# Six-axis machine tending arm

**Who needs it, and why**
- Machine shops and moulders who want one arm to load and unload several machines without an operator.
- We sell through dealers, who install and service the arm on site with ordinary tools.
- Middle of the market: cost matters, but not ahead of uptime.
- 300 a year.

**Performance**
- Payload 50 kg, gripper included. Its centre of mass may lie 200 mm in front of the tool face and 150 mm off the last axis.
- Reach 2178 mm, from the vertical axis to the wrist centre.
- Machines may stand in any direction round the arm.
- At least 150°/s on the three main axes and 220°/s on the wrist axes.
- Repeats within ±0.2 mm.

**Size and mass**
- The wrist and forearm must enter a machine 800 mm deep through a gap 250 mm wide.
- Floor space, cable plugs included: at most 900 × 700 mm.
- At most 750 kg, floor mounting included.

**Interfaces**
- Tool face to ISO 9409-1-80-6-M8.
- Three-phase 400 V, 4.5 kW on average. The controller stands in its own cabinet.
- Customers run their own gripper hose outside the arm and need places to fix it.

**Environment and safety**
- Coolant mist and splashes: IP54 for the arm, IP67 for the wrist.
- Mechanical end stops on the three main axes, able to halt the loaded arm from full speed.

**Service**
- Any motor can be changed on site without taking the arm apart.
- The position reference survives a one-year shutdown.

**Design reasoning**

## What 50 kg at 2178 mm asks

The axis distances are 180 mm from waist to shoulder, 870 mm to the elbow, 200 mm up to the forearm's line and 1110 mm to the wrist centre: 180 + 870 + √(1110² + 200²) = 2178 mm. The tool face lies 175 mm further on.

The payload's centre is √(375² + 150²) = 404 mm from the wrist centre. With the arm level it is at worst 2.40 m from the shoulder and asks 50 × 9.81 × 2.40 = 1,180 N m. The links, from estimated masses and centres, add 9.81 × (89 × 0.45 + 107.5 × 0.87 + 36 × 1.6 + 12 × 2.1) = 2,120 N m. The total is about 3,300 N m. This figure governs most of the layout.

## Where the weight may sit

| Question | Chosen | Alternative | Why it loses |
|---|---|---|---|
| Holding the arm up | Shoulder drive alone | Counterweight 0.5 m behind the shoulder | 2,120 / (9.81 × 0.5) = 430 kg more, past the 750 kg limit |
| Motors for bend and twist | Behind the elbow, driving through shafts | In the wrist | A 347 mm motor across the wrist does not fit a 250 mm gap. Moving 18 kg out by 1.23 m adds 217 N m: 3,520 against a 3,380 N m rating |
| Waist motor | Beside the axis, through spur gears | On the axis | It blocks the way for the cables |
| Waist stop | Dog pushing a loose slider | Dog against a fixed block | The 43 mm dog alone takes 11° out of the circle |

## Six drives against their loads

Each axis has a bought servo motor with brake and absolute encoder, and a cycloidal reducer whose main bearings also carry the joint. Torques are in N m.

| Axis | Load asks | Motor × ratio, before losses | Reducer | Drive, rated / peak |
|---|---|---|---|---|
| Waist | acceleration only | 24 × 118.5 = 2,840 | 1,960 | 1,960 / 4,900 |
| Shoulder | 3,300 | 26 × 153 = 3,980 | 3,720 | 3,380 / 9,300 |
| Elbow | 1,150 | 14.3 × 125 = 1,790 | 1,600 | 1,500 / 4,000 |
| Roll | 210 | 4.8 × 94.3 = 450 | 710 | 265 / 660 |
| Bend | 210 | 4.8 × 93.5 = 450 | 245 | 245 / 610 |
| Twist | 50 × 9.81 × 0.15 = 74 | 4.8 × 64.8 = 310 | 167 | 167 / 410 |

About the waist, the stretched and loaded arm has some 670 kg m². The peak torque brings it to 180°/s in 670 × 3.14 / 4,900 = 0.43 s.

The waist bearings take 8,800 N m of tilting in running. The arm puts about 3,850 N m on them standing. The shoulder's peak would add 9,300 − 3,300, and the arm's inertia force, 180 mm out, some 700 more. That makes about 10,500 N m, so at full reach the controller must ramp shoulder and elbow over 0.55 s or more. The waist's peak tilts the shoulder bearing by less than 4,900 N m, against 7,000.

## A wrist without motors or wires

Three 100 mm motors stand round the forearm's axis behind the elbow. Their gear stages are stepped, so each pinion passes the gears behind its own and a motor comes out alone. Roll turns the whole forearm. Bend runs through a hollow shaft, and twist through a second shaft inside it. Mitre gears turn both drives across the wrist, and three spur gears in one cheek carry twist past the bend joint.

Over covers and screw heads the wrist is 222 mm wide. The forearm's collars are at most 176 mm across.

The forearm tube is aluminium, 140 mm tapering to 130 mm. In ductile iron, with the same walls, it would weigh about 10 kg more and add 145 N m at the shoulder, past the rating.

## Lower arm and turret

The lower arm is an iron box with 10 mm walls and three covered windows, on one side of the turret, with a reducer in each hub. At its 214 × 99 mm section, the shoulder's whole peak gives 9,300 N m / 260,000 mm³ = 36 MPa in bending. The turret holds the shoulder motor in an open cup, so the motor slides out sideways.

## Stops that yield

The slider moves 10.7° each way and lets the waist reach ±182° before it meets a square steel tube. The arm brings 670 × 3.14² / 2 = 3.3 kJ, and its spinning motor and gears an estimated 0.5 more. A 70 mm tube would fold over 44 mm and take 3.1 kJ, which is too little. The tubes are therefore 110 mm long, meant to fold at about 70 kN over 69 mm and take 70 × 0.069 = 4.8 kJ; the 70 kN must be confirmed by crushing some in a press. The shoulder lands on polyurethane blocks, and the elbow on a sleeved post. The blocks must give way to crush tubes or shock absorbers that take the shoulder's full 3.1 kJ, an estimated 0.6 of it from the spinning motor, and the work of the arm's weight on top; their stroke has to be worked out, and may cost some of the shoulder's range. The elbow brings (50 × 1.53² + 36 × 0.73² + 12 × 1.23²) × 3.11² / 2 = 0.75 kJ, before its motor and the arm's weight are counted. Worked as hard as the blocks, the half of its sleeve that faces the arm takes at most 0.36 kJ, so the sleeve too must give way to a crush tube or shock absorber.

## Materials and processes at 300 a year

| Pieces | Material | Process | What it asks of the shape |
|---|---|---|---|
| Base, turret, lower arm, elbow and wrist housings | Ductile iron | Sand cast, milled | Draft, cores, 3 mm stock on seats |
| Forearm tube, wrist body, connector box | A356 | Sand cast, turned or milled | The same |
| Motor plate, forearm hub, round cover | 6061 | Milled or turned | Plain plate and bar forms |
| Eleven spur gears | 16MnCr5 | Turned, hobbed, case-hardened, bores and seats ground; flanks honed outside | Room for the hob to run out |
| Shafts, quills | 42CrMo4 | Turned, ground | Shoulders and circlip grooves |
| Cartridges, cable sleeve, tool flange | C45 | Turned, drilled where needed | Round forms |
| Floor plate | S235 | Flame cut, drilled | Flat, 30 mm |
| Covers, brackets | S235, aluminium | Laser cut, some bent | Constant thickness |
| Battery cover | ABS | Injection moulded | 2.5 mm walls, draft |

The gears are honed for repeatability. A waist pair has 0.06 mm of backlash, which becomes 0.06 / 85 / 34.86 × 2178 = 0.04 mm at full reach.

Motors, reducers, mitre gears, bearings, seals, clamps and connectors are bought.

## Cables through a turning waist

Six cables rise through a 46 mm liner in the waist and fill 40 % of it. Two go on as trunks. They bend in one plane behind the lower arm, over a spool on the shoulder's axis, to a breakout above the wrist motors. A lithium pack on the connector box keeps the encoders alive: 7.8 Ah / 0.3 mA = 26,000 h.

## Assembly and service

1. Screw the centre gear to the waist reducer and slide both into the turret.
2. Lower the turret into the base over slider and tubes, screw it from below, bolt the base to its plate and add the waist motor.
3. Hang the lower arm with its two reducers and add the shoulder motor, then the elbow housing and its motor.
4. Fit the roll reducer, long shafts, elbow gears and wrist motors, then the forearm tube.
5. Build the wrist on the bench and slide it onto the shafts' splines.
6. Lay the cables, fill with grease and set the zeros.

A motor's brake leaves with it, so the arm must be propped before any motor but the waist's is changed. The joint that has lost its brake would drop with up to 3,300 N m at the shoulder, 1,150 N m at the elbow and 210 N m at the wrist's three joints. So each arm comes with an adjustable steel prop, 0.7 to 2.2 m long with its extension and good for 10 kN, with a padded fork and a strap that ties the arm into it. Under the middle of the forearm tube it bears 3,300 / 1.49 = 2,200 N for the shoulder, or 1,150 / 0.62 = 1,900 N for the elbow, with the arm level. For the wrist's joints it stands under the payload's centre and bears about 500 N.

## Check against the brief

| Target | Verdict |
|---|---|
| 50 kg at the stated offsets | To be tested: by calculation the shoulder is at 98 % of its rating, on estimated masses |
| Reach 2178 mm | Met |
| Any direction | Met: ±180° |
| Speeds | Met: 175°/s or more on main axes, 250°/s or more on wrist axes. The shoulder motor then turns at 4,463 of 4,500 rpm |
| ±0.2 mm | To be tested |
| 250 mm gap, 800 mm deep | Met: 222 mm wide, clear for about 900 mm |
| Floor space | Met: 791 × 596 mm over the plugs |
| 750 kg | Met: 668 kg, estimated |
| Tool face | Met: six M8 on an 80 mm circle, 50 mm recess, 8 mm dowel hole |
| 400 V, 4.5 kW average | 400 V met; the average is to be tested. The shoulder motor's 12 kW is for bursts only |
| Hose fixings | Met: two pads on the forearm, a clamp on the lower arm |
| IP54, IP67 | To be tested |
| Stops from full speed | Missed. Waist: enough by calculation, about 3.8 kJ against 4.8, but the tubes' 70 kN is to be tested. Shoulder: about 3.1 kJ against 0.5 and 0.25, so for now the controller and brake must do the rest. Elbow: at least 0.75 kJ against 0.36, so its sleeve must be replaced too |
| Motor change | Met, with the arm propped |
| Ordinary tools | Met for the motors: their screws take 6, 8 and 10 mm hex keys. Setting the zeros also needs six two-pin gauges, one for each joint, which must come with the arm |
| One-year shutdown | Met by calculation: about three years |
| Cost | Not costed; the cover's mould is spread over few pieces |

Other weak spots:
- The slower ramps at full reach cost cycle time.
- The one-sided elbow housing gives an estimated 1 mm at the tool face for 1 kN sideways.
- A waist crash stops the arm with 70 kN × 0.210 m = 14.7 kN m, so the bearings from waist to wrist need inspection afterwards. Most of it tilts the shoulder bearing, rated for 7 kN m in running, and some 5 kN m reach the elbow bearing, rated for 4; before release their maker must confirm that both survive such a stop, or larger ones must go in.

The model that follows leaves out the prop and the gauges, and still has the polyurethane blocks at the shoulder and the sleeve at the elbow. I won't release the arm until the blocks and the sleeve are replaced.

design.py (build123d, millimetres) builds the pieces and their assembly, and ends with product, the parts list, where each made piece names the folder of its shop programs. Its other words: bodies: what moves as one, the first standing still; joins: how the copies of a body hold; joints: a tree, each at 0 in the pose drawn; stops: copies that meet at the end of a range; couples: gears, screws, belts and cables; followers: pushed along until they touch; cables: drawn only; order: each copy with the way it comes from, and how far; show: about six seconds of the product at work; stands: false if it is held, hung or bolted down; mounted: what a wall, door or bench holds; pushed: stays until it is moved on; yearly: how many are made in a year; spec: the ratings, loads, sizes and flows of such a product; drives: what moves each axis; tools: tool points with their payload. Part 1 of 5:

FILE: design.py
"""Six-axis machine tending arm: 50 kg payload, 2178 mm reach."""

from collections import defaultdict
from functools import cache
from math import acos, atan2, cos, degrees, hypot, pi, radians, sin, sqrt, tan
from typing import NamedTuple

from build123d import *


# ---------------------------------------------------------------- axes and pose
PLATE_T = 30
SHOULDER_X, SHOULDER_Z = 180, 540
ARM_L, ELBOW_OFFSET, FOREARM_L, WRIST_L = 870, 200, 1110, 175
POSE = {"waist": -21, "shoulder": -6, "elbow": 26, "roll": -20, "bend": -10, "twist": 0}
RANGE = {"waist": (-180, 180), "shoulder": (-90, 135), "elbow": (-206, 80), "roll": (-360, 360), "bend": (-125, 125), "twist": (-360, 360)}

# ---------------------------------------------------------------- shop sizes
STOCK = 3  # machining stock on castings
DRAFT = tan(radians(1.5))
LEAD = 0.5  # lead-in chamfer
BREAK = 1  # chamfer where a cut face meets the skin of a casting or a plate's cut edge
PLAY = 0.04  # off the spigot of a pilot
TIGHT = 0.01  # on a shaft that is pressed in
SLIDE = 0.02  # round the outer ring of a floating bearing
FLOAT = 1  # the room for it to move in
BACKLASH, MITRE_BACKLASH = 0.03, 0.12  # off the thickness of a tooth
PITCH = {3: 0.5, 4: 0.7, 5: 0.8, 6: 1, 8: 1.25, 10: 1.5, 12: 1.75, 14: 1.5, 16: 2, 20: 2.5}
CLEAR = {3: 3.4, 4: 4.5, 5: 5.5, 6: 6.6, 8: 9, 10: 11, 12: 13.5, 16: 17.5, 20: 22}
HEAD = {3: (5.5, 2.5), 4: (7, 3), 5: (8.5, 4), 6: (10, 5), 8: (13, 6), 10: (16, 8), 12: (18, 10), 16: (24, 14), 20: (30, 17)}  # ISO 4762: across, key
SINK = {4: 8, 5: 10, 6: 11, 8: 15, 10: 18, 12: 20, 16: 26}
KEY = {12: (4, 2.5, 1.8), 15: (5, 3, 2.3), 19: (6, 3.5, 2.8), 24: (8, 4, 3.3), 28: (8, 4, 3.3), 30: (8, 4, 3.3), 35: (10, 5, 3.3)}  # DIN 6885 by shaft: width, depth in shaft, in hub
CIRCLIP = {12: (1, 11.5, 1.1, 1.7), 15: (1, 14.3, 1.1, 2.2), 30: (1.5, 28.6, 1.6, 3.5)}  # DIN 471 by shaft: thickness, groove, its width, ring's width
CIRCLIP_LUGS = {12: (3.3, 1.7), 15: (3.6, 1.7), 30: (5, 2)}  # their width, and the hole for the pliers
BORE_CIRCLIP, BORE_CIRCLIP_LUGS = (1.2, 27.2, 1.3, 2.8), (3.8, 2)  # DIN 472 for a 26 bore
SPIRAL_RING = (CIRCLIP[15][1], 17.1, CIRCLIP[15][0])  # without lugs, for the DIN 471 groove of a 15 shaft
BEARING = {"6000": (10, 26, 8), "6001": (12, 28, 8), "6002": (15, 32, 9), "6006": (30, 55, 13), "6702": (15, 21, 4), "6802": (15, 24, 5), "6806": (30, 42, 7), "6812": (60, 78, 10), "6814": (70, 90, 10), "6816": (80, 100, 10), "6901": (12, 24, 6)}
SLEEVE_SEAL, SHAFT_SEAL, CHEEK_SEAL = (60, 80, 8), (32, 47, 7), (60, 75, 5)
CARTRIDGE_SEAL, QUILL_SEAL, CENTRAL_SEAL = (38, 58, 7), (14, 22, 4), (17, 23, 3)  # they keep the grease of wrist and elbow out of the forearm
SEAL_TIGHT = 0.08  # by which a lip seal is larger than its bore
PLUG_D, PLUG_L, PLUG_SUNK = 14, 10, 2  # DIN 906 grease plugs, M14 x 1.5
CORD, GROOVE_W, GROOVE_DEPTH, STRETCH = 2, 2.8, 1.6, 1.025  # O-rings, squeezed by a fifth and stretched onto their grooves
SEAL_LEAD, SEAL_ANGLE = 1.5, 30  # lead-in of a bore that takes an O-ring
GAUGE_D, GAUGE_L = 6, 7  # at zero, the two pins of a gauge enter a hole on each side of the joint
X, Y, Z = Vector(1, 0, 0), Vector(0, 1, 0), Vector(0, 0, 1)


# ---------------------------------------------------------------- sketches and features
class R(float):
    """A corner's radius in a section; a plain number there is a chamfer."""


def flipped(points):
    return [(u, -v, *size) for u, v, *size in points]


def tight(d):
    """The radius of a seat that is pressed into a bore of this size."""
    return (d + TIGHT) / 2


def snug(d):
    """The radius of a bore that a ring of this size is pressed into."""
    return (d - TIGHT) / 2


def facing(way, x=0, y=0, z=0):
    """The plane through a point that looks along an axis."""
    return Plane((x, y, z), x_dir=Y if way.X else X, z_dir=way)


def polar(r, angle):
    return r * cos(radians(angle)), r * sin(radians(angle))


def ring(d, count, start=0):
    """count: a number of even places, or their angles."""
    return [polar(d / 2, start + angle) for angle in (count if isinstance(count, tuple) else [360 * k / count for k in range(count)])]


def corners(x, y, *r):
    return [(x, y, *r), (-x, y, *r), (-x, -y, *r), (x, -y, *r)]


def sides(points):
    """A polygon with its corners broken: start, end and radius of each side; the radius is 0 on a line and negative on a clockwise arc."""
    breaks = []
    for before, (u, v, *size), after in zip([points[-1], *points], points, [*points[1:], points[0]]):
        back, on = (degrees(atan2(p[1] - v, p[0] - u)) for p in (before, after))
        turn = (on - back) % 360 - 180
        arc = bool(size) and isinstance(size[0], R)
        leg = size[0] * (tan(radians(abs(turn) / 2)) if arc else 1) if size else 0
        (a, b), (c, d) = polar(leg, back), polar(leg, on)
        breaks.append(((u + a, v + b), (u + c, v + d), (size[0] if turn > 0 else -size[0]) if arc else 0))
    path = [side for this, after in zip(breaks, [*breaks[1:], breaks[0]]) for side in (this, (this[1], after[0], 0))]
    return [(p, q, r) for p, q, r in path if hypot(q[0] - p[0], q[1] - p[1]) > 1e-6]


def belt(circles, grow=0):
    """The sides of a band stretched anticlockwise round circles (x, y, radius)."""
    path, ways = [], [degrees(atan2(b[1] - a[1], b[0] - a[0]) - acos((a[2] - b[2]) / hypot(b[0] - a[0], b[1] - a[1]))) for a, b in zip(circles, [*circles[1:], circles[0]])]
    on = lambda c, angle: (c[0] + polar(c[2] + grow, angle)[0], c[1] + polar(c[2] + grow, angle)[1])
    for k, circle in enumerate(circles):
        start, end = ways[k - 1], ways[k - 1] + (ways[k] - ways[k - 1]) % 360
        steps = [start, (start + end) / 2, end] if len(circles) < 4 else [start, end]
        path += [(on(circle, a), on(circle, b), circle[2] + grow) for a, b in zip(steps, steps[1:])]
        path.append((on(circle, end), on(circles[(k + 1) % len(circles)], end), 0))
    return path


def sketch(path, plane=Plane.XY):
    edges = []
    for p, q, r in path:
        p, q = Vector(p), Vector(q)
        rise = abs(r) - sqrt(max(r * r - (q - p).length ** 2 / 4, 0)) if r else 0
        middle = (p + q) / 2 + (q - p).normalized().cross(Z) * (rise if r > 0 else -rise)
        edges.append(Edge.make_three_point_arc(p, middle, q) if r else Edge.make_line(p, q))
    return plane * Face(Wire(edges))


def turn(section, plane=Plane.XY, mode=Mode.ADD):
    """Revolves a half section of (radius, height) points about the plane's normal."""
    revolve(plane.location * sketch(sides(section), Plane.XZ), Axis(plane.origin, plane.z_dir), mode=mode)


def drafted(levels, plane=Plane.XY, mode=Mode.ADD):
    """Lofts straight through bands: (height, circles, growth) each."""
    loft([sketch(belt(circles, grow), plane.offset(height)) for height, circles, grow in levels], ruled=True, mode=mode)


def tube(bore, d, low, high, lead=LEAD):
    return [(bore / 2, low, lead), (d / 2, low, lead), (d / 2, high, lead), (bore / 2, high, lead)]


def seal_lead(d, mouth, way=-1):
    """From the face into a bore that takes an O-ring."""
    return [(d / 2 + SEAL_LEAD * tan(radians(SEAL_ANGLE)), mouth), (d / 2, mouth + way * SEAL_LEAD)]


class Seat(NamedTuple):
    """A machined face with the bores in it: steps of (diameter, depth), widest first. The first step, of depth 0, is the face."""

    at: Plane
    steps: tuple
    over: float = 8  # cast metal above the face
    sealed: int = -1  # the step that takes an O-ring

    def section(self):
        points, top = [(0, self.over)], self.over
        for k, (d, depth) in enumerate(self.steps):
            points += seal_lead(d, top) if k == self.sealed else [(d / 2, top, LEAD) if k and self.steps[k - 1][0] - d > 4 * LEAD else (d / 2, top)]
            points.append((d / 2, -depth))
            top = -depth
        return [*points, (0, top)]


class Holes(NamedTuple):
    """A pattern of holes, drilled from the plane. kind: drill, tap, ream, or gauge, which is reamed to the drill's point; sink: a counterbore's diameter and depth."""

    at: Plane
    points: list
    d: float
    depth: float
    kind: str = "drill"
    sink: tuple = (0, 0)
    over: float = 0.5  # metal above the plane
    flare: float = 0  # a countersink's diameter
    point: float = 140  # the drill's

    @property
    def core(self):
        return {"drill": self.d, "tap": round(self.d - PITCH.get(self.d, 0) + 0.01, 1), "ream": self.d - 0.2, "gauge": self.d - 0.2}[self.kind]

    @property
    def drilled(self):
        return self.depth + {"drill": 0, "tap": 2.5 * PITCH.get(self.d, 0), "ream": 1, "gauge": 0}[self.kind]

    def places(self, height=0):
        return [self.at.location * Pos(x, y, height) for x, y in self.points]

    def threads(self):
        return [{"male": False, "d": self.d, "pitch": PITCH[self.d], "from": list(top.position), "to": list(end.position)} for top, end in zip(self.places(), self.places(-self.depth))]


def tapped(at, points, size, depth, over=0.5):
    return Holes(at, points, size, depth, "tap", over=over)


def cleared(at, points, size, depth, sink=0, over=0.5):
    return Holes(at, points, CLEAR[size], depth + 0.5, "drill", (SINK[size], sink) if sink else (0, 0), over)


def gauge_hole(point, way, lead=0):
    return Holes(Plane(point, z_dir=way), [(0, 0)], GAUGE_D, GAUGE_L, "gauge", over=1.5, flare=GAUGE_D + 2 * lead if lead else 0)


def bore(*seats):
    for seat in seats:
        turn(seat.section(), seat.at, Mode.SUBTRACT)


def break_rim(*seats):
    """Chamfers the step that a spot face leaves in the casting."""
    for seat in seats:
        r = seat.steps[0][0] / 2
        turn([(0, STOCK - BREAK), (r, STOCK - BREAK), (r + BREAK, STOCK), (0, STOCK)], seat.at, Mode.SUBTRACT)


def drill(*patterns):
    for h in patterns:
        mouth = [(h.sink[0] / 2, h.over), (h.sink[0] / 2, -h.sink[1]), (h.d / 2, -h.sink[1])] if h.sink[0] else [(h.flare / 2 + h.over, h.over), (h.d / 2, (h.d - h.flare) / 2)] if h.flare else [(h.d / 2, h.over)]
        foot, point = {"drill": ([], h.point), "gauge": ([(h.core / 2, -h.depth)], 118)}.get(h.kind, ([(h.core / 2, -h.depth), (h.core / 2, -h.drilled)], h.point))
        section = [(0, h.over), *mouth, (h.d / 2, -h.depth), *foot, (0, -h.drilled - h.core / 2 / tan(radians(point / 2)))]
        hole = Solid.revolve(sketch(sides(section), Plane.XZ), 360, Axis.Z)
        add([place * hole for place in h.places()], mode=Mode.SUBTRACT)


def keyway(d, low, high):
    """A hub's keyway, toward +x."""
    width, _, depth = KEY[d]
    extrude(sketch(sides([(0, -width / 2), (d / 2 + depth, -width / 2), (d / 2 + depth, width / 2), (0, width / 2)]), Plane.XY.offset(low)), high - low, dir=Z, mode=Mode.SUBTRACT)


def key_height(d):
    return round(KEY[d][1] + KEY[d][2] - 0.3)


def key_outline(d, middle, length, floor, grow=0):
    width = KEY[d][0]
    return sketch(belt([(0, middle - (length - width) / 2, width / 2), (0, middle + (length - width) / 2, width / 2)], grow), facing(X, floor))


def keyseat(d, middle, length):
    """A shaft's keyseat, toward +x."""
    extrude(key_outline(d, middle, length, d / 2 - KEY[d][1]), d / 2, dir=X, mode=Mode.SUBTRACT)


def circlip_groove(d, low):
    _, root, width, _ = CIRCLIP[d]
    turn(tube(root, d + 2, low, low + width, 0), mode=Mode.SUBTRACT)


def o_ring_groove(d, height):
    turn(tube(d - 2 * GROOVE_DEPTH, d + 2, height - GROOVE_W / 2, height + GROOVE_W / 2, 0), mode=Mode.SUBTRACT)


def flank(module, count, radius, backlash=BACKLASH):
    """Half the angle that a 20 degree involute tooth spans at a radius."""
    involute, base = lambda a: tan(a) - a, module * count / 2 * cos(radians(20))
    return degrees((pi * module / 2 - backlash) / (module * count) + involute(radians(20)) - involute(acos(min(base / radius, 1))))


def teeth(module, count, low, backlash=BACKLASH):
    """The outline of a spur gear, with a tooth on +x."""
    pitch = module * count / 2
    root, start, tip = pitch - 1.25 * module, max(pitch - 0.85 * module, pitch * cos(radians(20))), pitch + module
    at = lambda r, a: Vector(*polar(r, a), low)
    half = lambda r: flank(module, count, r, backlash)
    edges, foot = [], half(start) + degrees(0.3 * module / root)
    for k in range(count):
        middle = 360 * k / count
        for way in (-1, 1):
            on = lambda r: at(r, middle + way * half(r))
            edges += [Edge.make_three_point_arc(at(root, middle + way * foot), on(root + 0.2 * module) * 0.75 + at(root + 0.1 * module, middle + way * foot) * 0.25, on(start)), Edge.make_three_point_arc(on(start), on((start + tip) / 2), on(tip))]
        edges += [Edge.make_line(at(tip, middle - half(tip)), at(tip, middle + half(tip))), Edge.make_line(at(root, middle + foot), at(root, middle + 360 / count - foot))]
    return Face(Wire(edges))


class Spline(NamedTuple):
    """Involute teeth on a shaft's end, with a neck behind them for the hob."""

    module: float
    count: int
    length: float
    neck: float
    neck_l: float

    @property
    def tip(self):
        return self.module * (self.count / 2 + 1)

    @property
    def socket(self):
        """The radius that its socket is bored to."""
        return self.module * (self.count / 2 - 0.75)

    @property
    def broach(self):
        """The outline of its socket."""
        side = [(r, flank(self.module, self.count, r, SPLINE_PLAY)) for r in (self.socket - 0.05, self.module * self.count / 2, self.tip + 0.1)]
        return [polar(r, 360 * k / self.count + way * half) for k in range(self.count) for way in (-1, 1) for r, half in side[::-way]]


SPLINE_BACKLASH, SPLINE_PLAY = 0.02, -0.02  # off half the pitch: on the shaft's teeth, and on the socket's gaps


def spline(s, end):
    """Cuts the teeth of a shaft that ends at this height and lies above it."""
    gaps = Face(Wire.make_circle(s.tip + 1, Plane.XY.offset(end)), [teeth(s.module, s.count, end, SPLINE_BACKLASH).outer_wire()])
    extrude(gaps, s.length, dir=Z, mode=Mode.SUBTRACT)


def spline_socket(s, mouth):
    extrude(sketch(sides(s.broach), Plane.XY.offset(mouth)), s.length, dir=-Z, mode=Mode.SUBTRACT)


# ---------------------------------------------------------------- bought drives
class Motor(NamedTuple):
    """A servo motor with brake and encoder. Its flange lies on z = 0 and its shaft points to +z."""

    frame: float
    length: float
    cap_l: float
    cap_d: float  # 0: the cap is as square as the frame
    pilot: float
    circle: float
    screw: int
    flange_t: float
    shaft: int
    shaft_l: float
    end_screw: int
    sockets: tuple  # the planes of the power and the encoder socket, and of the brake's where it has its own
    plugs: tuple
    kg: float
    rating: str

    @property
    def holes(self):
        return ring(self.circle, 4, 45)


MOTOR_PILOT_L, MOTOR_SHOULDER, SOCKET_L = 6, 7, 9
PLUGS = {  # across, long, socket, grams, rating; no plug fits a socket of another rating
    "Long main plug": (32, 125, 26, 260, "3 poles of 70 A, earth and a brake pair, 630 V"), "Short main plug": (32, 66, 26, 170, "3 poles of 70 A, earth and a brake pair, 630 V"),
    "Long power plug": (26, 125, 20, 170, "6 poles, 630 V, 30 A"), "Brake plug": (24, 125, 12, 140, "2 poles, 60 V, 4 A"),
    "Long encoder plug": (21, 108, 16, 170, "12 poles, 60 V, 3 A"), "Short encoder plug": (21, 56, 16, 110, "12 poles, 60 V, 3 A"),
    "Power trunk plug": (32, 70, 28, 190, "3 poles of 40 A, 17 of 16 A and earth, 630 V"), "Signal trunk plug": (24, 60, 18, 120, "32 poles, 60 V, 3 A")}
# The motors are wound for speed: at its axis's top speed none makes more than 305 V
WAIST_MOTOR = Motor(150, 400, 42, 0, 114.3, 175, 10, 16, 24, 52, 10, (facing(X, 73, -25, -340), facing(X, 73, 25, -340)), ("Long main plug", "Long encoder plug"), 27, "24 N m 19 A, peak 60 N m 48 A, 4000 rpm, 8.9 kW intermittent")
SHOULDER_MOTOR = Motor(176, 215, 45, 116, 114.3, 200, 12, 18, 35, 70, 12, (facing(X, 86, 40, -152), facing(X, 58, 0, -193)), ("Short main plug", "Short encoder plug"), 21, "26 N m 23 A, peak 72 N m 63 A, 4500 rpm, 12 kW intermittent")
ELBOW_MOTOR = Motor(150, 210, 45, 152, 114.3, 175, 10, 16, 28, 60, 10, (facing(X, 75, 15, -186), facing(X, 75, -17, -186)), ("Short main plug", "Short encoder plug"), 14, "14.3 N m 12 A, peak 38 N m 32 A, 4000 rpm, 5.6 kW intermittent")
WRIST_MOTOR = Motor(100, 347, 58, 0, 95, 115, 8, 12, 19, 60, 8, (facing(X, 48, -21, -274), facing(X, 48, 21, -274)), ("Long power plug", "Long encoder plug"), 9, "4.8 N m 4.5 A, peak 15 N m 14 A, 4500 rpm, 2.1 kW intermittent")
TWIST_MOTOR = WRIST_MOTOR._replace(sockets=(*WRIST_MOTOR.sockets, facing(-Y, 20, -48, -274)), plugs=(*WRIST_MOTOR.plugs, "Brake plug"), rating=WRIST_MOTOR.rating + ", brake socket")
CAP_LUGS, CAP_LUG_R = 6, 6  # round a round cap, each with its screw
PLUG_RISE = 14


class Reducer(NamedTuple):
    """A cycloidal reducer with its own main bearings and output seal; windows in its back open it to the grease round it. The carrier's face lies on z = 0 and the body above it."""

    length: float
    body: float
    flange: float
    flange_z: tuple
    case_ring: tuple  # circle, count, first angle, screw
    carrier: float
    carrier_ring: tuple
    spigot: float  # negative: a recess
    bore: float
    input_d: float
    ratio: float
    kg: tuple  # case, carrier, input
    rating: str
    dowel: tuple  # across, long
    pins: tuple  # the dowel's place on the carrier: the pilot centres it, and a diamond pin clocks it
    well: float = 12  # depth of the carrier's bore
    ways: tuple = ()  # the places of the grease ways through the carrier

    @property
    def case_holes(self):
        return ring(*self.case_ring[:3])

    @property
    def carrier_holes(self):
        return ring(*self.carrier_ring[:3])

    def pin_holes(self, at):
        """In the piece that is screwed to the carrier."""
        return Holes(at, list(self.pins), self.dowel[0], self.dowel[1] / 2 + 1, "ream")


SPIGOT_L, CARRIER_PROUD, PILOT_L, BACK_T = 5, 4, 14, 5
CROWDED = tuple(quarter + angle for quarter in range(0, 360, 90) for angle in (13, 34, 56, 77))  # sixteen screws, with gaps for the dowel, the grease and the motor's screws
WAIST_INLET_ANGLE = 60
# The waist's main bearing may be tilted with twice its running figure for a short time; at full reach the controller ramps shoulder and elbow in 0.55 s or more, which keeps it under the running figure.
WAIST_REDUCER = Reducer(102, 290, 347, (62, 88), (320, 12, 15, 12), 250, (176, 9, 0, 16), 120, 64, 130, 34.86, (19.4, 28.2, 8.3), "hollow, 34.86 to 1, 1960 N m, tilting 8800 N m and 17600 N m at a stop", (10, 24), ((-88, 0),), ways=ring(216, (WAIST_INLET_ANGLE,)))
SHOULDER_REDUCER = Reducer(125, 250, 295, (20, 50), (275, 24, 7.5, 10), 222, (170, CROWDED, 0, 16), 114.3, 54, 52, 153, (12.4, 34.7, 1.9), "153 to 1, 3720 N m, tilting 7000 N m", (12, 24), ((0, 100),), ways=ring(84, 3))
ELBOW_REDUCER = Reducer(104, 202, 238, (18, 42), (221, 24, 7.5, 8), 182, (138, CROWDED, 0, 10), 114.3, 46, 44, 125, (5, 16.2, 0.9), "125 to 1, 1600 N m, tilting 4000 N m", (10, 24), ((0, 69),), ways=ring(84, 3))
ROLL_REDUCER = Reducer(68, 172, 200, (12, 34), (186, 24, 7.5, 6), 152, (98, 12, 15, 8), -70, 38, 70, 41, (4.1, 7, 2.2), "hollow, with crossed rollers, 41 to 1, 710 N m, tilting 3300 N m and 6600 N m at a stop", (6, 16), ((49, 0),), ways=[(0, 60)])
BEND_REDUCER = Reducer(55, 113, 133, (17, 35), (123, 12, 15, 5), 100, (82, 6, 30, 8), 66, 46, 30, 57, (1.3, 2.6, 0.45), "57 to 1, 245 N m, tilting 780 N m", (6, 16), ((41, 0),), 20, ring(46, 3))
TWIST_REDUCER = Reducer(55, 113, 133, (17, 35), (123, 12, 15, 5), 100, (66, (18, 42, 138, 162, 198, 222, 318, 342), 0, 6), -44, 40, 24, 81, (1.5, 2.9, 0.12), "81 to 1, 167 N m, tilting 780 N m", (5, 12), ((0, 29),), ways=ring(40, 3))
GREASE_WAY = 8  # each reducer has its inlet on one side and its outlet on the other, so that new grease drives the old out
BEND_SCREW_SEAT, BEND_REAR, BEND_REAR_SEAL = 40, 105, 40
COAXIAL = (SHOULDER_REDUCER, ELBOW_REDUCER)  # their spigots are sealed in the bore that takes the motor, and their input gears come loose, to be bolted to its shaft
OPEN_BACKED = (BEND_REDUCER, TWIST_REDUCER)  # their grease ways run from the back to the carrier's bore
DRAW_BOLT_L = 45


def motor_outline(m, inset):
    return belt(corners(m.frame * 0.39, m.frame * 0.39, m.frame * 0.11), -inset)


def motor_rooms(m):
    """Where the rotor's core, the brake and the frame end."""
    back = m.cap_l - m.length
    return back + 0.2 * m.length + 12, back + 8, back


def socket_seats(m, on_cap):
    return [(seat, PLUGS[plug][2]) for seat, plug in zip(m.sockets, m.plugs) if (seat.origin.Z < m.cap_l - m.length) == on_cap]


def sockets(seats):
    for seat, d in seats:
        turn([(0, -3), (d / 2 + 3, -3), (d / 2 + 3, 1.5), (d / 2, 1.5), (d / 2, SOCKET_L, LEAD), (0, SOCKET_L)], seat)


def screw_head(plane, size):
    """The head of a screw that belongs to a bought unit."""
    head, key = HEAD[size]
    turn([(0, -1), (head / 2, -1), (head / 2, size, size / 10), (0, size)], plane)
    extrude(sketch(sides(ring(key / cos(radians(30)), 6)), plane.offset(size)), -0.55 * size, mode=Mode.SUBTRACT)


def screw_channels(m, low):
    for angle in (45, 135, 225, 315):
        channel = [(*polar(m.circle / 2, angle), HEAD[m.screw][0] / 2 + 2), (*polar(m.circle, angle), m.frame * 0.3)]
        extrude(sketch(belt(channel), Plane.XY.offset(low - 1)), -low + 1 - m.flange_t, dir=Z, mode=Mode.SUBTRACT)


def make_motor_stator(m):
    core_end, brake_end, back = motor_rooms(m)
    journal, pilot = m.shaft / 2 + 3.05, m.pilot / 2 - 1.5 * PLAY
    with BuildPart() as stator:
        extrude(sketch(motor_outline(m, 0)), m.flange_t, dir=-Z)
        for low, high, inset in ((core_end - 4, -m.flange_t, 3.5), (core_end, -m.flange_t - 22, 2), (-m.flange_t - 20, -m.flange_t, 2), (back, core_end - 2, 2)):
            extrude(sketch(motor_outline(m, inset), Plane.XY.offset(low)), high - low, dir=Z)
        screw_channels(m, back)
        turn([(0, 0), (pilot, 0), (pilot, MOTOR_PILOT_L, LEAD), (0, MOTOR_PILOT_L)])
        o_ring_groove(m.pilot, MOTOR_PILOT_L / 2)
        sockets(socket_seats(m, False))
        for x, y in ring(m.frame * 0.88, 4, 45) if 0 < m.cap_d < 0.7 * m.frame else []:
            screw_head(facing(-Z, x, y, back), 8)
        air, brake = m.frame / 4 + 0.6, m.frame * 0.36
        turn([(0, 9), (journal, 9), (journal, -28), (air, -28), (air, core_end), (journal, core_end), (journal, core_end - 10), (brake, core_end - 10), (brake, brake_end), (journal, brake_end), (journal, back), (0, back)], mode=Mode.SUBTRACT)
        drill(cleared(facing(Z), m.holes, m.screw, m.flange_t))
    return stator.part


def make_motor_rotor(m):
    core_end, _, back = motor_rooms(m)
    journal, core, end = m.shaft / 2 + 3, m.frame / 4, (m.shaft - PLAY) / 2
    width, seat, hub = KEY[m.shaft]
    with BuildPart() as rotor:
        turn([(0, back - 14), (5, back - 14), (5, back + 1), (journal, back + 1), (journal, core_end + 0.1), (core, core_end + 0.1), (core, -28.1), (journal, -28.1), (journal, MOTOR_SHOULDER), (end, MOTOR_SHOULDER), (end, m.shaft_l, LEAD), (0, m.shaft_l)])
        extrude(key_outline(m.shaft, (m.shaft_l + MOTOR_SHOULDER) / 2, m.shaft_l - 13, m.shaft / 2 - seat), seat + hub - 0.3, dir=X)
        drill(shaft_thread(m))
    return rotor.part


def shaft_thread(m):
    return tapped(facing(Z, z=m.shaft_l), [(0, 0)], m.end_screw, 2.5 * m.end_screw)


def make_motor_brake(m):
    core_end, brake_end, _ = motor_rooms(m)
    with BuildPart() as brake:
        turn(tube(m.shaft + 7, m.frame * 0.7, brake_end, core_end - 14))
    return brake.part


def make_motor_encoder(m):
    back = motor_rooms(m)[2]
    with BuildPart() as encoder:
        turn([(5.2, back), (5.2, back - 16), (0, back - 16), (0, back - 28), (24, back - 28, 2), (24, back)])
    return encoder.part


def make_motor_cap(m):
    back = motor_rooms(m)[2]
    with BuildPart() as cap:
        if m.cap_d:
            turn([(0, -m.length + 1), (m.cap_d * 0.12, -m.length + 1), (m.cap_d * 0.13, -m.length), (m.cap_d / 2, -m.length, R(6)), (m.cap_d / 2, back, 1), (0, back)])
            for x, y in ring(m.cap_d - 2, CAP_LUGS, 180 / CAP_LUGS + 5):
                turn([(0, 0), (CAP_LUG_R, 0), (CAP_LUG_R, m.cap_l - 14), (0, m.cap_l - 14)], facing(-Z, x, y, back))
                screw_head(facing(-Z, x, y, 14 - m.length), 4)
        else:
            extrude(sketch(motor_outline(m, 1), Plane.XY.offset(back)), m.cap_l, dir=-Z)
            chamfer(cap.faces().sort_by(Axis.Z)[0].edges(), 4)
            screw_channels(m, -m.length)
        sockets(socket_seats(m, True))
        turn([(0, back), (m.frame * 0.29, back), (m.frame * 0.29, 6 - m.length), (0, 6 - m.length)], mode=Mode.SUBTRACT)
    return cap.part


def make_angled_plug(name):
    """It stands on its socket along z, and its lead leaves toward +x."""
    d, length, socket, *_ = PLUGS[name]
    r = d / 2
    with BuildPart() as plug:
        turn([(0, -r - 1), (r - 0.5, -r - 1, R(4)), (r - 0.5, length * 0.35), (r, length * 0.35), (r, length * 0.5), (r - 1, length * 0.5), (r - 1, length * 0.8), (r, length * 0.8), (r, length - r - 7), (r - 3, length - r - 1), (0, length - r - 1)], facing(X, z=PLUG_RISE + 4))
        turn([(0, 1.5), (r - 0.8, 1.5, LEAD), (r - 0.8, PLUG_RISE + 3), (0, PLUG_RISE + 3)])
        turn([(0, 0), (socket / 2, 0), (socket / 2, SOCKET_L + 1), (0, SOCKET_L + 1)], mode=Mode.SUBTRACT)
    return plug.part


def carrier_side(g, gap=0):
    """The carrier's outline, with the rib that its main bearings hold."""
    r, top = g.carrier / 2 + gap, g.length - BACK_T - 1
    return [(r, g.length * 0.3 - gap), (r + 3, g.length * 0.3 - gap), (r + 3, g.length * 0.6 + gap), (r, g.length * 0.6 + gap), (r, top + gap * 10)]


def o_ring_height(g):
    """The case's pilot is on the carrier's side in the bend reducer, and on the other side in the rest."""
    return g.flange_z[0] - 5 if g is BEND_REDUCER else g.flange_z[1] + 5


def make_reducer_case(g):
    r, (low, high) = g.body / 2 - 2 * PLAY, g.flange_z
    rear, step = (BEND_REAR / 2, [(BEND_REAR / 2, high)]) if g is BEND_REDUCER else (r - 7, [(r, high), (r, high + PILOT_L - 1, LEAD), (r - 7, high + PILOT_L - 1)]) if g.length - high > 30 else (r, [(r, high)])
    opening = hypot(*g.ways[0]) + GREASE_WAY / 2 if g is TWIST_REDUCER else 15 if g in (BEND_REDUCER, *COAXIAL) else g.input_d / 2 + 0.05
    with BuildPart() as case:
        outside = [(r, CARRIER_PROUD, LEAD), (r, low), (g.flange / 2, low, LEAD), (g.flange / 2, high, LEAD), *step]
        turn([(g.carrier / 2 + 0.05, CARRIER_PROUD), *outside, (rear, g.length, LEAD), (opening, g.length, 1), (opening, g.length - BACK_T - 0.5), *carrier_side(g, 0.05)[::-1]])
        o_ring_groove(g.body, o_ring_height(g))
        drill(cleared(facing(Z, z=high), g.case_holes, g.case_ring[3], high - low))
        if g is BEND_REDUCER:
            o_ring_groove(BEND_REAR, BEND_REAR_SEAL)
            back = facing(Z, z=g.length).rotated((0, 0, POSE["bend"]))
            drill(Holes(back, g.carrier_holes, 14, BACK_T + 0.6), Holes(back, ring(2 * hypot(*g.ways[0]), 6), GREASE_WAY + 2, BACK_T + 0.6))
        if g not in OPEN_BACKED:
            drill(Holes(facing(Z, z=g.length), ring((g.carrier + g.input_d) / 2, 6), (g.carrier - g.input_d) / 3, BACK_T + 0.6))
    return case.part


def carrier_threads(g):
    holes = [] if g is BEND_REDUCER else [tapped(facing(-Z), g.carrier_holes, g.carrier_ring[3], 2 * g.carrier_ring[3] + 3)]
    return holes + ([tapped(facing(-Z, z=-SPIGOT_L), SLEEVE_RING, 5, 12)] if g is WAIST_REDUCER else [])


def carrier_pins(g):
    return g.pin_holes(facing(-Z))._replace(points=flipped(g.pins))


def input_room(g, gap=0):
    """The part of the input that runs inside the carrier, with its collar."""
    r, low = g.input_d / 2 + gap, g.length * 0.42
    return [(r, low - gap), (r + 3, low - gap), (r + 3, low + 8 + gap), (r, low + 8 + gap)]


def make_reducer_carrier(g):
    top, r = g.length - BACK_T - 1, g.input_d / 2 + 0.05
    mouth = seal_lead(g.bore, -SPIGOT_L, 1)[::-1] if g is WAIST_REDUCER else [(g.bore / 2, -SPIGOT_L, LEAD)]
    face = [*mouth, (g.spigot / 2 - 1.5 * PLAY, -SPIGOT_L, LEAD), (g.spigot / 2 - 1.5 * PLAY, 0)] if g.spigot > 0 else [(g.bore / 2, SPIGOT_L), (-g.spigot / 2, SPIGOT_L), (-g.spigot / 2, 0, LEAD)]
    with BuildPart() as carrier:
        turn([*face, (g.carrier / 2, 0, LEAD), *carrier_side(g), (r, top), *([(r, g.well, LEAD)] if g in COAXIAL else [*input_room(g, 0.05)[::-1], (r, g.well)]), (g.bore / 2, g.well)])
        drill(*carrier_threads(g), carrier_pins(g), Holes(facing(Z, z=top), g.ways, GREASE_WAY, top - g.well + 3 if g in OPEN_BACKED else top + SPIGOT_L + 0.5))
        if g in COAXIAL:
            o_ring_groove(g.spigot, -SPIGOT_L / 2)
        if g is BEND_REDUCER:
            drill(Holes(facing(Z, z=top), g.carrier_holes, CLEAR[8], top + 0.1, sink=(14, top - BEND_SCREW_SEAT)))
    return carrier.part


def draw_bolt(g, m, standoff):
    """Its hole in the input gear; it goes two diameters into the motor's shaft."""
    top, seat = g.length - BACK_T - 1.5, m.shaft_l - standoff + DRAW_BOLT_L - 2 * m.end_screw
    return cleared(facing(Z, z=top), [(0, 0)], m.end_screw, top - m.shaft_l + standoff, top - seat)


def make_keyed_input(g, m, standoff):
    """The input gear of the shoulder and elbow reducers; a bolt draws it onto the shoulder of the motor's shaft."""
    low, r, top = MOTOR_SHOULDER - standoff, g.input_d / 2, g.length - BACK_T - 1.5
    with BuildPart() as gear:
        turn([(m.shaft / 2, low, LEAD), (r, low, LEAD), (r, top, 1), (0, top), (0, m.shaft_l - standoff + 2), (m.shaft / 2, m.shaft_l - standoff + 2)])
        keyway(m.shaft, low, m.shaft_l - standoff)
        drill(draw_bolt(g, m, standoff))
    return gear.part


def sleeve_threads(g, reach, points, size):
    return tapped(facing(Z, z=g.length + reach), points, size, 2.4 * size)


def make_sleeve_input(g, reach, recess, points, size):
    """The hollow input of the waist and roll reducers; a gear is screwed to its end."""
    top, r = g.length + reach, g.input_d / 2
    with BuildPart() as sleeve:
        turn([(g.bore / 2, 13), (r, 13), *input_room(g), (r, top, LEAD), (recess / 2, top, LEAD), (recess / 2, top - SPIGOT_L), (g.bore / 2, top - SPIGOT_L)])
        drill(sleeve_threads(g, reach, points, size))
    return sleeve.part


def make_bend_input():
    g, low, collar = BEND_REDUCER, BIG_MITRE.end - HEAD_Y, BIG_MITRE.back - HEAD_Y
    with BuildPart() as shaft:
        turn([(0, low), (tight(BIG_MITRE.bore), low, LEAD), (tight(BIG_MITRE.bore), collar), (20, collar), (20, g.well - 1), (g.input_d / 2, g.well - 1), *input_room(g), (g.input_d / 2, g.length - BACK_T - 1.5), (0, g.length - BACK_T - 1.5)])
        keyseat(BIG_MITRE.bore, BIG_KEY[0] - HEAD_Y, BIG_KEY[1])
        circlip_groove(BIG_MITRE.bore, BIG_MITRE.groove - HEAD_Y)
    return shaft.part


def make_twist_input():
    g, apex = TWIST_REDUCER, TWIST_FACE_X - SECOND_X
    with BuildPart() as shaft:
        turn([(0, 13), (g.input_d / 2, 13), *input_room(g), (g.input_d / 2, apex - SMALL_MITRE.back), (tight(SMALL_MITRE.bore), apex - SMALL_MITRE.back), (tight(SMALL_MITRE.bore), apex - SMALL_MITRE.end, LEAD), (0, apex - SMALL_MITRE.end)])
        keyseat(SMALL_MITRE.bore, apex - SMALL_KEY[0], SMALL_KEY[1])
        circlip_groove(SMALL_MITRE.bore, apex - SMALL_MITRE.front)
    return shaft.part


class Mitre(NamedTuple):
    """A stock mitre gear. The cone's apex is the origin, and the hub lies toward +z; its thrust seats it on a shim, which is chosen to set the mesh."""

    module: float
    count: int
    face: float
    bore: int
    hub: float
    front: float
    back: float  # behind the shim

    @property
    def end(self):
        """Where its shaft ends, past the circlip."""
        return self.groove - 1.5 * CIRCLIP[self.bore][2]

    @property
    def groove(self):
        return self.front - CIRCLIP[self.bore][2]


BIG_MITRE, SMALL_MITRE = Mitre(2, 30, 10, 30, 42, 24, 58), Mitre(1.5, 22, 7, 12, 20, 12, 30)
BIG_KEY, SMALL_KEY = (47.5, 18), (21, 16)  # from the apex, long
SHIM_T, SHIM_D = 0.5, {12: 18, 30: 42}  # DIN 988 by shaft


def make_mitre_gear(g):
    pitch, slant = g.module * g.count / 2, sqrt(2)
    cone, toe = pitch * slant, 1 - g.face / (pitch * slant)
    root = (pitch - 1.25 * g.module / slant, pitch + 1.25 * g.module / slant)
    levels = [cone + g.module * k for k in (-1.5, -0.9, -0.4, 0.1, 0.55, 1)]
    heel = [polar(r, way * flank(g.module, g.count * slant, r, MITRE_BACKLASH)) for way in (1, -1) for r in levels[::way]]
    ends = [Face(Wire.make_polygon([Vector(u / slant, v, 2 * pitch - u / slant) * size for u, v in heel])) for size in (toe, 1)]
    tooth = Solid.make_loft([end.outer_wire() for end in ends], ruled=True)
    with BuildPart() as gear:
        near, far = [tuple(v * size for v in root) for size in (toe - 0.01, 1.01)]
        turn([(g.bore / 2, g.front, LEAD), (near[0] - (near[1] - g.front), g.front), near, far, (far[0] - 1.5, far[1] + 1.5), (g.hub / 2, far[1] + 1.5), (g.hub / 2, g.back - SHIM_T, LEAD), (g.bore / 2, g.back - SHIM_T, LEAD)])
        with PolarLocations(0, g.count):
            add(tooth)
        keyway(g.bore, g.front, g.back)
    return gear.part


# ---------------------------------------------------------------- standard parts
@cache
def make_screw(size, length):
    head, key = HEAD[size]
    with BuildPart() as screw:
        turn([(0, -length), (size / 2, -length, PITCH[size] / 2), (size / 2, 0), (head / 2, 0), (head / 2, size, size / 10), (0, size)])
        with BuildSketch(Plane.XY.offset(size)):
            RegularPolygon(key / 2, 6, major_radius=False)
        extrude(amount=-0.55 * size, mode=Mode.SUBTRACT)
    return screw.part


ANCHOR_D, ANCHOR_TOP = 16, 22


def make_anchor():
    """The stud, washer and nut of a bonded floor anchor, from the floor up."""  # its length in the concrete is left off
    with BuildPart() as anchor:
        turn([(0, -PLATE_T), (ANCHOR_D / 2, -PLATE_T), (ANCHOR_D / 2, 0), (15, 0), (15, 3), (ANCHOR_D / 2, 3), (ANCHOR_D / 2, ANCHOR_TOP, 1), (0, ANCHOR_TOP)])
        with BuildSketch(Plane.XY.offset(3)):
            RegularPolygon(12, 6, major_radius=False)
        extrude(amount=14)
    return anchor.part


def make_washer(hole, d, t):
    with BuildPart() as washer:
        turn(tube(hole, d, 0, t, 0))
    return washer.part


def make_dowel(d, length):
    with BuildPart() as dowel:
        turn([(0, 0), (d / 2, 0, d / 10), (d / 2, length, d / 10), (0, length)])
    return dowel.part


DIAMOND_LAND, DIAMOND_W = 0.2, 0.7  # the width of a diamond pin's lands, and across its flanks, in parts of its size
DIAMOND_PLAY = {(5, 12): 0.04, (6, 16): 0.04, (8, 20): 0.04, (10, 24): 0.04, (12, 24): 0.04, (12, 40): 0.1}  # off its head: its hole may lie 2.5 times as far out


def make_diamond_pin(d, length):
    """Its shank, ground to m6, lies under z = 0; above, it bears only on two lands, toward +y and -y."""
    r, land = (d - DIAMOND_PLAY[d, length]) / 2, DIAMOND_LAND * d / 2
    half = [(land, -d), (land, -sqrt(r ** 2 - land ** 2)), (DIAMOND_W * d / 2, 0), (land, sqrt(r ** 2 - land ** 2)), (land, d)]
    with BuildPart() as pin:
        turn([(0, 0), (r, 0), (r, length / 2, d / 10), (0, length / 2)])
        extrude(sketch(sides([*half, *((-x, -y) for x, y in half)])), length / 2, dir=Z, mode=Mode.INTERSECT)
        turn([(0, -length / 2), (tight(d), -length / 2, d / 10), (tight(d), 0), (0, 0)])
    return pin.part


def make_key(d, length):
    """Its floor lies on x = 0."""
    with BuildPart() as key:
        extrude(key_outline(d, 0, length, 0, TIGHT / 2), key_height(d), dir=X)
    return key.part


def make_clip(sizes, lugs, side):
    """side: 1 on a shaft, -1 in a bore."""
    (t, root, _, width), (lug, eye) = sizes, lugs
    r, gap = root / 2 + side * 0.45 * lug, root / 6
    ends = ring(2 * r, tuple(way * degrees((gap + lug) / 2 / r) for way in (1, -1)), 180)
    with BuildPart() as clip:
        with BuildSketch():
            Circle(root / 2 + max(side * width, 0))
            Circle(root / 2 + min(side * width, 0), mode=Mode.SUBTRACT)
            with Locations(*ends):
                Circle(0.55 * lug)
                Circle(eye / 2, mode=Mode.SUBTRACT)
            Circle(root / 2, mode=Mode.SUBTRACT if side > 0 else Mode.INTERSECT)
            with Locations((-root / 2, 0)):
                Rectangle(root, gap, mode=Mode.SUBTRACT)
        extrude(amount=t)
    return clip.part


def make_spiral_ring(bore, d, t):
    with BuildPart() as clip:
        turn(tube(bore, d, 0, t, 0))
        with Locations((bore / 2, 0, 0)):
            Box(bore, bore / 8, 3 * t, mode=Mode.SUBTRACT)
    return clip.part


def make_circlip(d):
    return make_clip(CIRCLIP[d], CIRCLIP_LUGS[d], 1)


def make_bearing_ring(name, outer):
    # The balls, the cage and the seals are drawn as part of the outer ring
    d, across, b = BEARING[name]
    r, h, gap = d / 2, (across - d) / 2, 0.04 * outer
    track = [(r + 0.28 * h + gap, 0.3 * b + gap), (r + 0.18 * h + gap, 0.4 * b + gap), (r + 0.18 * h + gap, 0.6 * b - gap), (r + 0.28 * h + gap, 0.7 * b - gap)]
    with BuildPart() as race:
        if outer:
            turn([(r + h, b, 0.3), (r + h, 0, 0.3), (r + 0.74 * h, 0), (r + 0.74 * h, 0.1 * b), (track[0][0], 0.1 * b), *track, (track[0][0], 0.9 * b), (r + 0.74 * h, 0.9 * b), (r + 0.74 * h, b)])
        else:
            turn([(r, b, 0.3), (r, 0, 0.3), (r + 0.28 * h, 0), *track, (r + 0.28 * h, b)])
    return race.part


def make_lip_seal(d, across, w):
    r, h = d / 2, (across + SEAL_TIGHT - d) / 2
    with BuildPart() as seal:
        turn([(r + 0.2 * h, 0), (r + h, 0, 0.4), (r + h, w, 0.4), (r + 0.75 * h, w), (r + 0.75 * h, 0.3 * w), (r + 0.35 * h, 0.3 * w), (r + 0.3 * h, 0.9 * w), (r + 0.15 * h, 0.9 * w), (r, 0.7 * w), (r + 0.2 * h, 0.3 * w)])
    return seal.part


def make_o_ring(pilot):
    with BuildPart() as o_ring:
        Torus(pilot / 2 - GROOVE_DEPTH + CORD / 2, CORD / 2)
    return o_ring.part


def make_grease_plug():
    with BuildPart() as plug:
        turn([(0, -PLUG_L), (PLUG_D / 2, -PLUG_L, LEAD), (PLUG_D / 2, 0), (0, 0)])
        with BuildSketch():
            RegularPolygon(3.5, 6, major_radius=False)
        extrude(amount=-5, mode=Mode.SUBTRACT)
    return plug.part


def grease_port(point, way, depth):
    return Holes(Plane(point, z_dir=way), [(0, 0)], PLUG_D, depth, "tap", over=2, flare=PLUG_D + 2 * PLUG_SUNK)


CLAMP_W, CLAMP_H, CLAMP_L, CLAMP_BORE, CLAMP_SINK = 59, 42, 30, 32, 8  # DIN 3015-1 block clamp of group 4
CLAMP_HOLES = [(0, -20), (0, 20)]
TRUNKS = ((16, -7), (12, 8))  # power and signal trunk: across, and beside the harness's line
MAIN_D, LEAD_D, EARTH_D = 12.5, (10, 8, 7), 4  # power lead of waist and shoulder; power, encoder and brake lead; earth wire
TRUNK_HOLES = [*((d, side, 0) for d, side in TRUNKS), (EARTH_D, 2, -11)]  # in a clamp's insert: across, beside and above its middle
LEAD_HOLES = {("waist", 0): (MAIN_D, -7, -4), ("waist", 1): (LEAD_D[1], -6, 8), ("shoulder", 0): (MAIN_D, 7, -4), ("shoulder", 1): (LEAD_D[1], 6, 8)}
INSERT_SET, ENTRY_SET = 0.6, 3  # by which the clamps' inserts and the cable entry are larger than their bores
CLAMP_SCREWS = cleared(facing(Z, z=CLAMP_H), CLAMP_HOLES, 6, CLAMP_H, CLAMP_SINK)


def make_block_clamp():
    # The harness runs through it along x; its two halves are drawn as one
    with BuildPart() as clamp:
        with BuildSketch():
            RectangleRounded(CLAMP_L, CLAMP_W, 6)
        extrude(amount=CLAMP_H)
        with Locations(facing(X, z=CLAMP_H / 2)):
            Cylinder(CLAMP_BORE / 2, CLAMP_L, mode=Mode.SUBTRACT)
        drill(CLAMP_SCREWS)
    return clamp.part


def make_clamp_insert(holes):
    # It lies along x and grips each cable; its slits are left off
    with BuildPart() as insert:
        with BuildSketch(facing(X)):
            Circle((CLAMP_BORE + INSERT_SET) / 2)
            for d, side, up in holes:
                with Locations((side, up)):
                    Circle(d / 2, mode=Mode.SUBTRACT)
        extrude(amount=CLAMP_L / 2, both=True)
    return insert.part


RISER_W, RISER_H = 60, 40
RISER_HOLES = cleared(facing(Z, z=RISER_H), CLAMP_HOLES, 6, RISER_H)


def make_clamp_riser():
    with BuildPart() as block:
        Box(CLAMP_L, RISER_W, RISER_H, align=(Align.CENTER, Align.CENTER, Align.MIN))
        drill(RISER_HOLES)
    return block.part


BUFFER_FOOT = 8


class Buffer(NamedTuple):
    """A block of polyurethane that is bonded to a steel foot. It stands on z = 0, with its length along y."""

    length: float
    width: float
    height: float
    screw: int
    screw_l: int
    pitch: float

    @property
    def holes(self):
        return cleared(facing(Z, z=BUFFER_FOOT), [(0, -self.pitch / 2), (0, self.pitch / 2)], self.screw, BUFFER_FOOT)


BUFFERS = {"Rear": Buffer(90, 60, 32, 10, 25, 50), "Front": Buffer(80, 26, 40, 6, 20, 50)}  # of the shoulder


def make_buffer_foot(b):
    with BuildPart() as foot:
        extrude(sketch(sides(corners(b.width / 2, b.length / 2, R(3)))), BUFFER_FOOT, dir=Z)
        drill(b.holes)
    return foot.part


def make_buffer_pad(b):
    with BuildPart() as pad:
        extrude(sketch(sides(corners(b.width / 2, b.length / 2, R(3))), b.holes.at), b.height - BUFFER_FOOT, dir=Z)
        fillet(pad.faces().sort_by(Axis.Z)[-1].edges(), 1.5)
        drill(Holes(facing(Z, z=b.height), b.holes.points, SINK[b.screw], b.height))
    return pad.part


EARTH_WASHER, TERMINAL_L, TERMINAL_T, TERMINAL_D = (5.3, 10, 0.6), 21.8, 1, 5.6


def make_earth_terminal():
    # A crimped ring for M5, whose wire leaves toward +x; barrel and sleeve are drawn as one
    with BuildPart() as terminal:
        extrude(sketch(belt([(0, 0, 4.75), (8, 0, 2.4)])), TERMINAL_T, dir=Z)
        turn([(0, 7.5), (TERMINAL_D / 2, 7.5), (TERMINAL_D / 2 + 0.55, 8.3), (TERMINAL_D / 2 + 0.55, TERMINAL_L), (0, TERMINAL_L)], facing(X, z=TERMINAL_D / 2))
        Cylinder(EARTH_WASHER[0] / 2, 4, mode=Mode.SUBTRACT)
    return terminal.part


# ---------------------------------------------------------------- floor plate and base; heights count from the base's underside
PLATE = [(292, -290, 8), (292, 290, 8), (-392, 290, 8), (-392, -290, 8)]
FOOT, FOOT_T, FOOT_R = 240, 28, 30
FOOT_BOLTS = corners(208, 168) + corners(168, 208)
FOOT_DOWELS, FOOT_DOWEL = [(222, 118), (-222, -118)], (12, 40)  # a round pin places the foot, and a diamond pin only turns it
EYE_PLACES = corners(212, 212)  # for M16 lifting eyes, which carry the whole arm when it is folded
ANCHORS = [(x, y) for x in (264, -364) for y in (-262, 262)]
BELL_TOP, NECK_TOP, NECK_R, NECK_BORE = 235, 331, 189, 177
DECK_LOW, DECK = 200, 228
DUCT_X, DUCT_Y, DUCT_W, DUCT_H, WINDOW_Z = -248, 80, 65, 225, 156
DUCT_WAY = [(-120, DUCT_Y - 36, 14), (-120, DUCT_Y + 36, 14), (DUCT_X + 36, DUCT_Y + 36, 14), (DUCT_X + 36, DUCT_Y - 36, 14)]

BOX_Z, BOX_W, BOX_H, BOX_L, BOX_R, BOX_WALL, BOX_FLOOR = 190, 66, 105, 112, 16, 6, 8
BOX_SCREWS = [(u, v) for u in (-42, 42) for v in (-15, 75)]
LUG = [(218, -130, 10), (218, -65, 10), (150, -65, 10), (150, -130, 10)]
LUG_H = 125
FOOT_RIB = (204, 264, 84)  # from the bell toward each corner: its radius at the top and at the foot, and its height
HAND_HOLE = 90  # behind the connector box, to draw the harness in
STOP_ANGLE, STOP_TRAVEL, STOP_PLAY = 156, 10.7, 0.2
SLOT_INNER, SLOT_OUTER, SLOT_CORNER, SLOT_FLOOR = 192, 237, 6.5, 272
SHELF_LOW, SHELF_TOP, SHELF_WALL, SHELF_END = 257, 302, 8, 22
CRUSH_W, CRUSH_WALL, CRUSH_CORNER, CRUSH_L, CRUSH_R, CRUSH_ANGLE, CRUSH_SCREW = 30, 3, 4.5, 110, 210, 34, 43  # the tubes' middles lie at this radius and angle from the slot's
SLIDER_FOOT, SLIDER_H, SLIDER_NOSE = 39, 59, [(225, -8.6, 4), (225, 8.6, 4), (201, 7.2, 4), (201, -7.2, 4)]  # the dog passes over its foot, and keeps it from tipping
CRUSH_SEATS = [Plane((*polar(CRUSH_R, angle), SLOT_FLOOR), x_dir=(*polar(1, angle + 90 * way), 0), z_dir=Z) for way in (-1, 1) for angle in [STOP_ANGLE + way * CRUSH_ANGLE]]
GAUGE_ANGLE = 45  # of the waist's gauge holes
WAIST_INLET_Z, WAIST_INLET_R, INLET_RING = 214, 193.5, 13  # the waist's grease goes in under the deck, past an O-ring, and up through the reducer

PLATE_THREADS = tapped(facing(Z, z=PLATE_T), FOOT_BOLTS, 20, PLATE_T + 0.5)
PLATE_DOWELS = Holes(facing(Z, z=PLATE_T), FOOT_DOWELS, FOOT_DOWEL[0], PLATE_T + 0.5, "ream")
PLATE_ANCHORS = cleared(facing(Z, z=PLATE_T), ANCHORS, 16, PLATE_T)
DECK_SEAT = Seat(facing(Z, z=DECK), ((264, 0), (WAIST_REDUCER.spigot, DECK - DECK_LOW + 1)))
DECK_UNDERSIDE = Seat(facing(-Z, z=DECK_LOW), ((232, 0),), 5)
DECK_HOLES = cleared(facing(-Z, z=DECK_LOW), WAIST_REDUCER.carrier_holes, 16, DECK - DECK_LOW)
FOOT_HOLES = Holes(facing(Z, z=FOOT_T), FOOT_BOLTS, CLEAR[20], FOOT_T + 0.5, sink=(36, 2))
FOOT_DOWEL_HOLES = Holes(facing(-Z), flipped(FOOT_DOWELS), FOOT_DOWEL[0], FOOT_T + 0.5, "ream")
FOOT_DOWEL_MOUTHS = Holes(facing(Z, z=FOOT_T), FOOT_DOWELS, FOOT_DOWEL[0] - 1, 2 * BREAK, flare=FOOT_DOWEL[0] + 2 * BREAK)  # countersunk where they break through
DUCT_FACE = facing(-X, DUCT_X, DUCT_Y, BOX_Z)
DUCT_THREADS = tapped(DUCT_FACE, BOX_SCREWS, 6, 14)
DUCT_WINDOW = Seat(facing(-X, DUCT_X, DUCT_Y, WINDOW_Z), ((HAND_HOLE + 4, 0), (HAND_HOLE, 32)), 1)
DECK_DOWEL = WAIST_REDUCER.pin_holes(DECK_SEAT.at)
EYE_THREADS = tapped(facing(Z, z=FOOT_T), EYE_PLACES, 16, FOOT_T + 0.5)
BASE_GAUGE = gauge_hole((*polar(NECK_R - 1.4, GAUGE_ANGLE), 314), (*polar(1, GAUGE_ANGLE), 0), LEAD)._replace(depth=5)
WEEP_HOLE = Holes(Plane((0, NECK_R + 4, DECK + 6), z_dir=Y), [(0, 0)], 8, 20, over=1.5)  # it shows a leak of the waist's seal
# The neck's plugs close two holes to look at that seal.
BASE_PORTS = [grease_port((*polar(NECK_R - 1, angle), 275), (*polar(1, angle), 0), 13) for angle in (225, 270)]
WAIST_INLET = grease_port((*polar(WAIST_INLET_R, WAIST_INLET_ANGLE), WAIST_INLET_Z), (*polar(1, WAIST_INLET_ANGLE), 0), 15)
INLET_WAY = Holes(WAIST_INLET.at, [(0, 0)], 10, WAIST_INLET_R - hypot(*WAIST_REDUCER.ways[0]) + 6, point=118)
DECK_WAY = Holes(DECK_SEAT.at, WAIST_REDUCER.ways, GREASE_WAY, DECK - WAIST_INLET_Z - 1, sink=(INLET_RING + 1, GROOVE_DEPTH), point=118)
CRUSH_THREAD = tapped(facing(-Z), [(CRUSH_SCREW, 0)], 5, CRUSH_WALL + 0.5)
SHELF_HOLES = [cleared(seat, CRUSH_THREAD.points, 5, SLOT_FLOOR - SHELF_LOW) for seat in CRUSH_SEATS]


def make_floor_plate():
    with BuildPart() as plate:
        extrude(sketch(belt(PLATE)), PLATE_T, dir=Z)
        chamfer(plate.faces().sort_by(Axis.Z)[-1].edges(), BREAK)
        drill(PLATE_THREADS, PLATE_DOWELS, PLATE_ANCHORS)
    return plate.part


def curved_bar(inner, outer, corner, middle, angle, reach):
    """An outline that is bent round the waist's axis, anticlockwise from the middle of its outer side. Each end is square to the tangent at the angle, and lies reach beyond it."""
    far, near = (Vector(sqrt(r * r - (reach - corner) ** 2), reach - corner) for r in (outer - corner, inner + corner))
    end = [far.normalized() * outer, far + Y * corner, near + Y * corner, near.normalized() * inner]
    points = [polar(outer, middle), *(tuple(Vector(p.X, way * p.Y).rotate(Axis.Z, middle + way * angle))[:2] for way in (1, -1) for p in end[::way])]
    return list(zip(points, [*points[1:], points[0]], (outer, corner, 0, corner, -inner, corner, 0, corner, outer)))


def stop_slot(inset=0):
    return curved_bar(SLOT_INNER + inset, SLOT_OUTER - inset, max(SLOT_CORNER - inset, 0.2), STOP_ANGLE, CRUSH_ANGLE, CRUSH_L / 2 - inset)


def stop_shelf(height):
    grow = (SHELF_TOP - height) * tan(radians(1.1))
    return sketch(curved_bar(NECK_BORE + 4 - grow / 4, SLOT_OUTER + SHELF_WALL + grow, 3 + grow, STOP_ANGLE, CRUSH_ANGLE, CRUSH_L / 2 + SHELF_END + grow), Plane.XY.offset(height))


def slider_foot(grow=0):
    return curved_bar(SLOT_INNER + STOP_PLAY - grow, SLOT_OUTER - STOP_PLAY + grow, 2 + grow, 0, CRUSH_ANGLE - STOP_TRAVEL, grow - CRUSH_L / 2)


def make_stop_slider():
    with BuildPart() as slider:
        extrude(sketch(slider_foot()), SLIDER_FOOT, dir=Z)
        extrude(sketch(belt(SLIDER_NOSE)), SLIDER_H, dir=Z)
    return slider.part


def make_crush_tube():
    with BuildPart() as crush:
        with BuildSketch(facing(X, z=CRUSH_W / 2)):
            RectangleRounded(CRUSH_W, CRUSH_W, CRUSH_CORNER)
            offset(amount=-CRUSH_WALL, mode=Mode.SUBTRACT)
        extrude(amount=CRUSH_L / 2, both=True)
        drill(CRUSH_THREAD)
    return crush.part
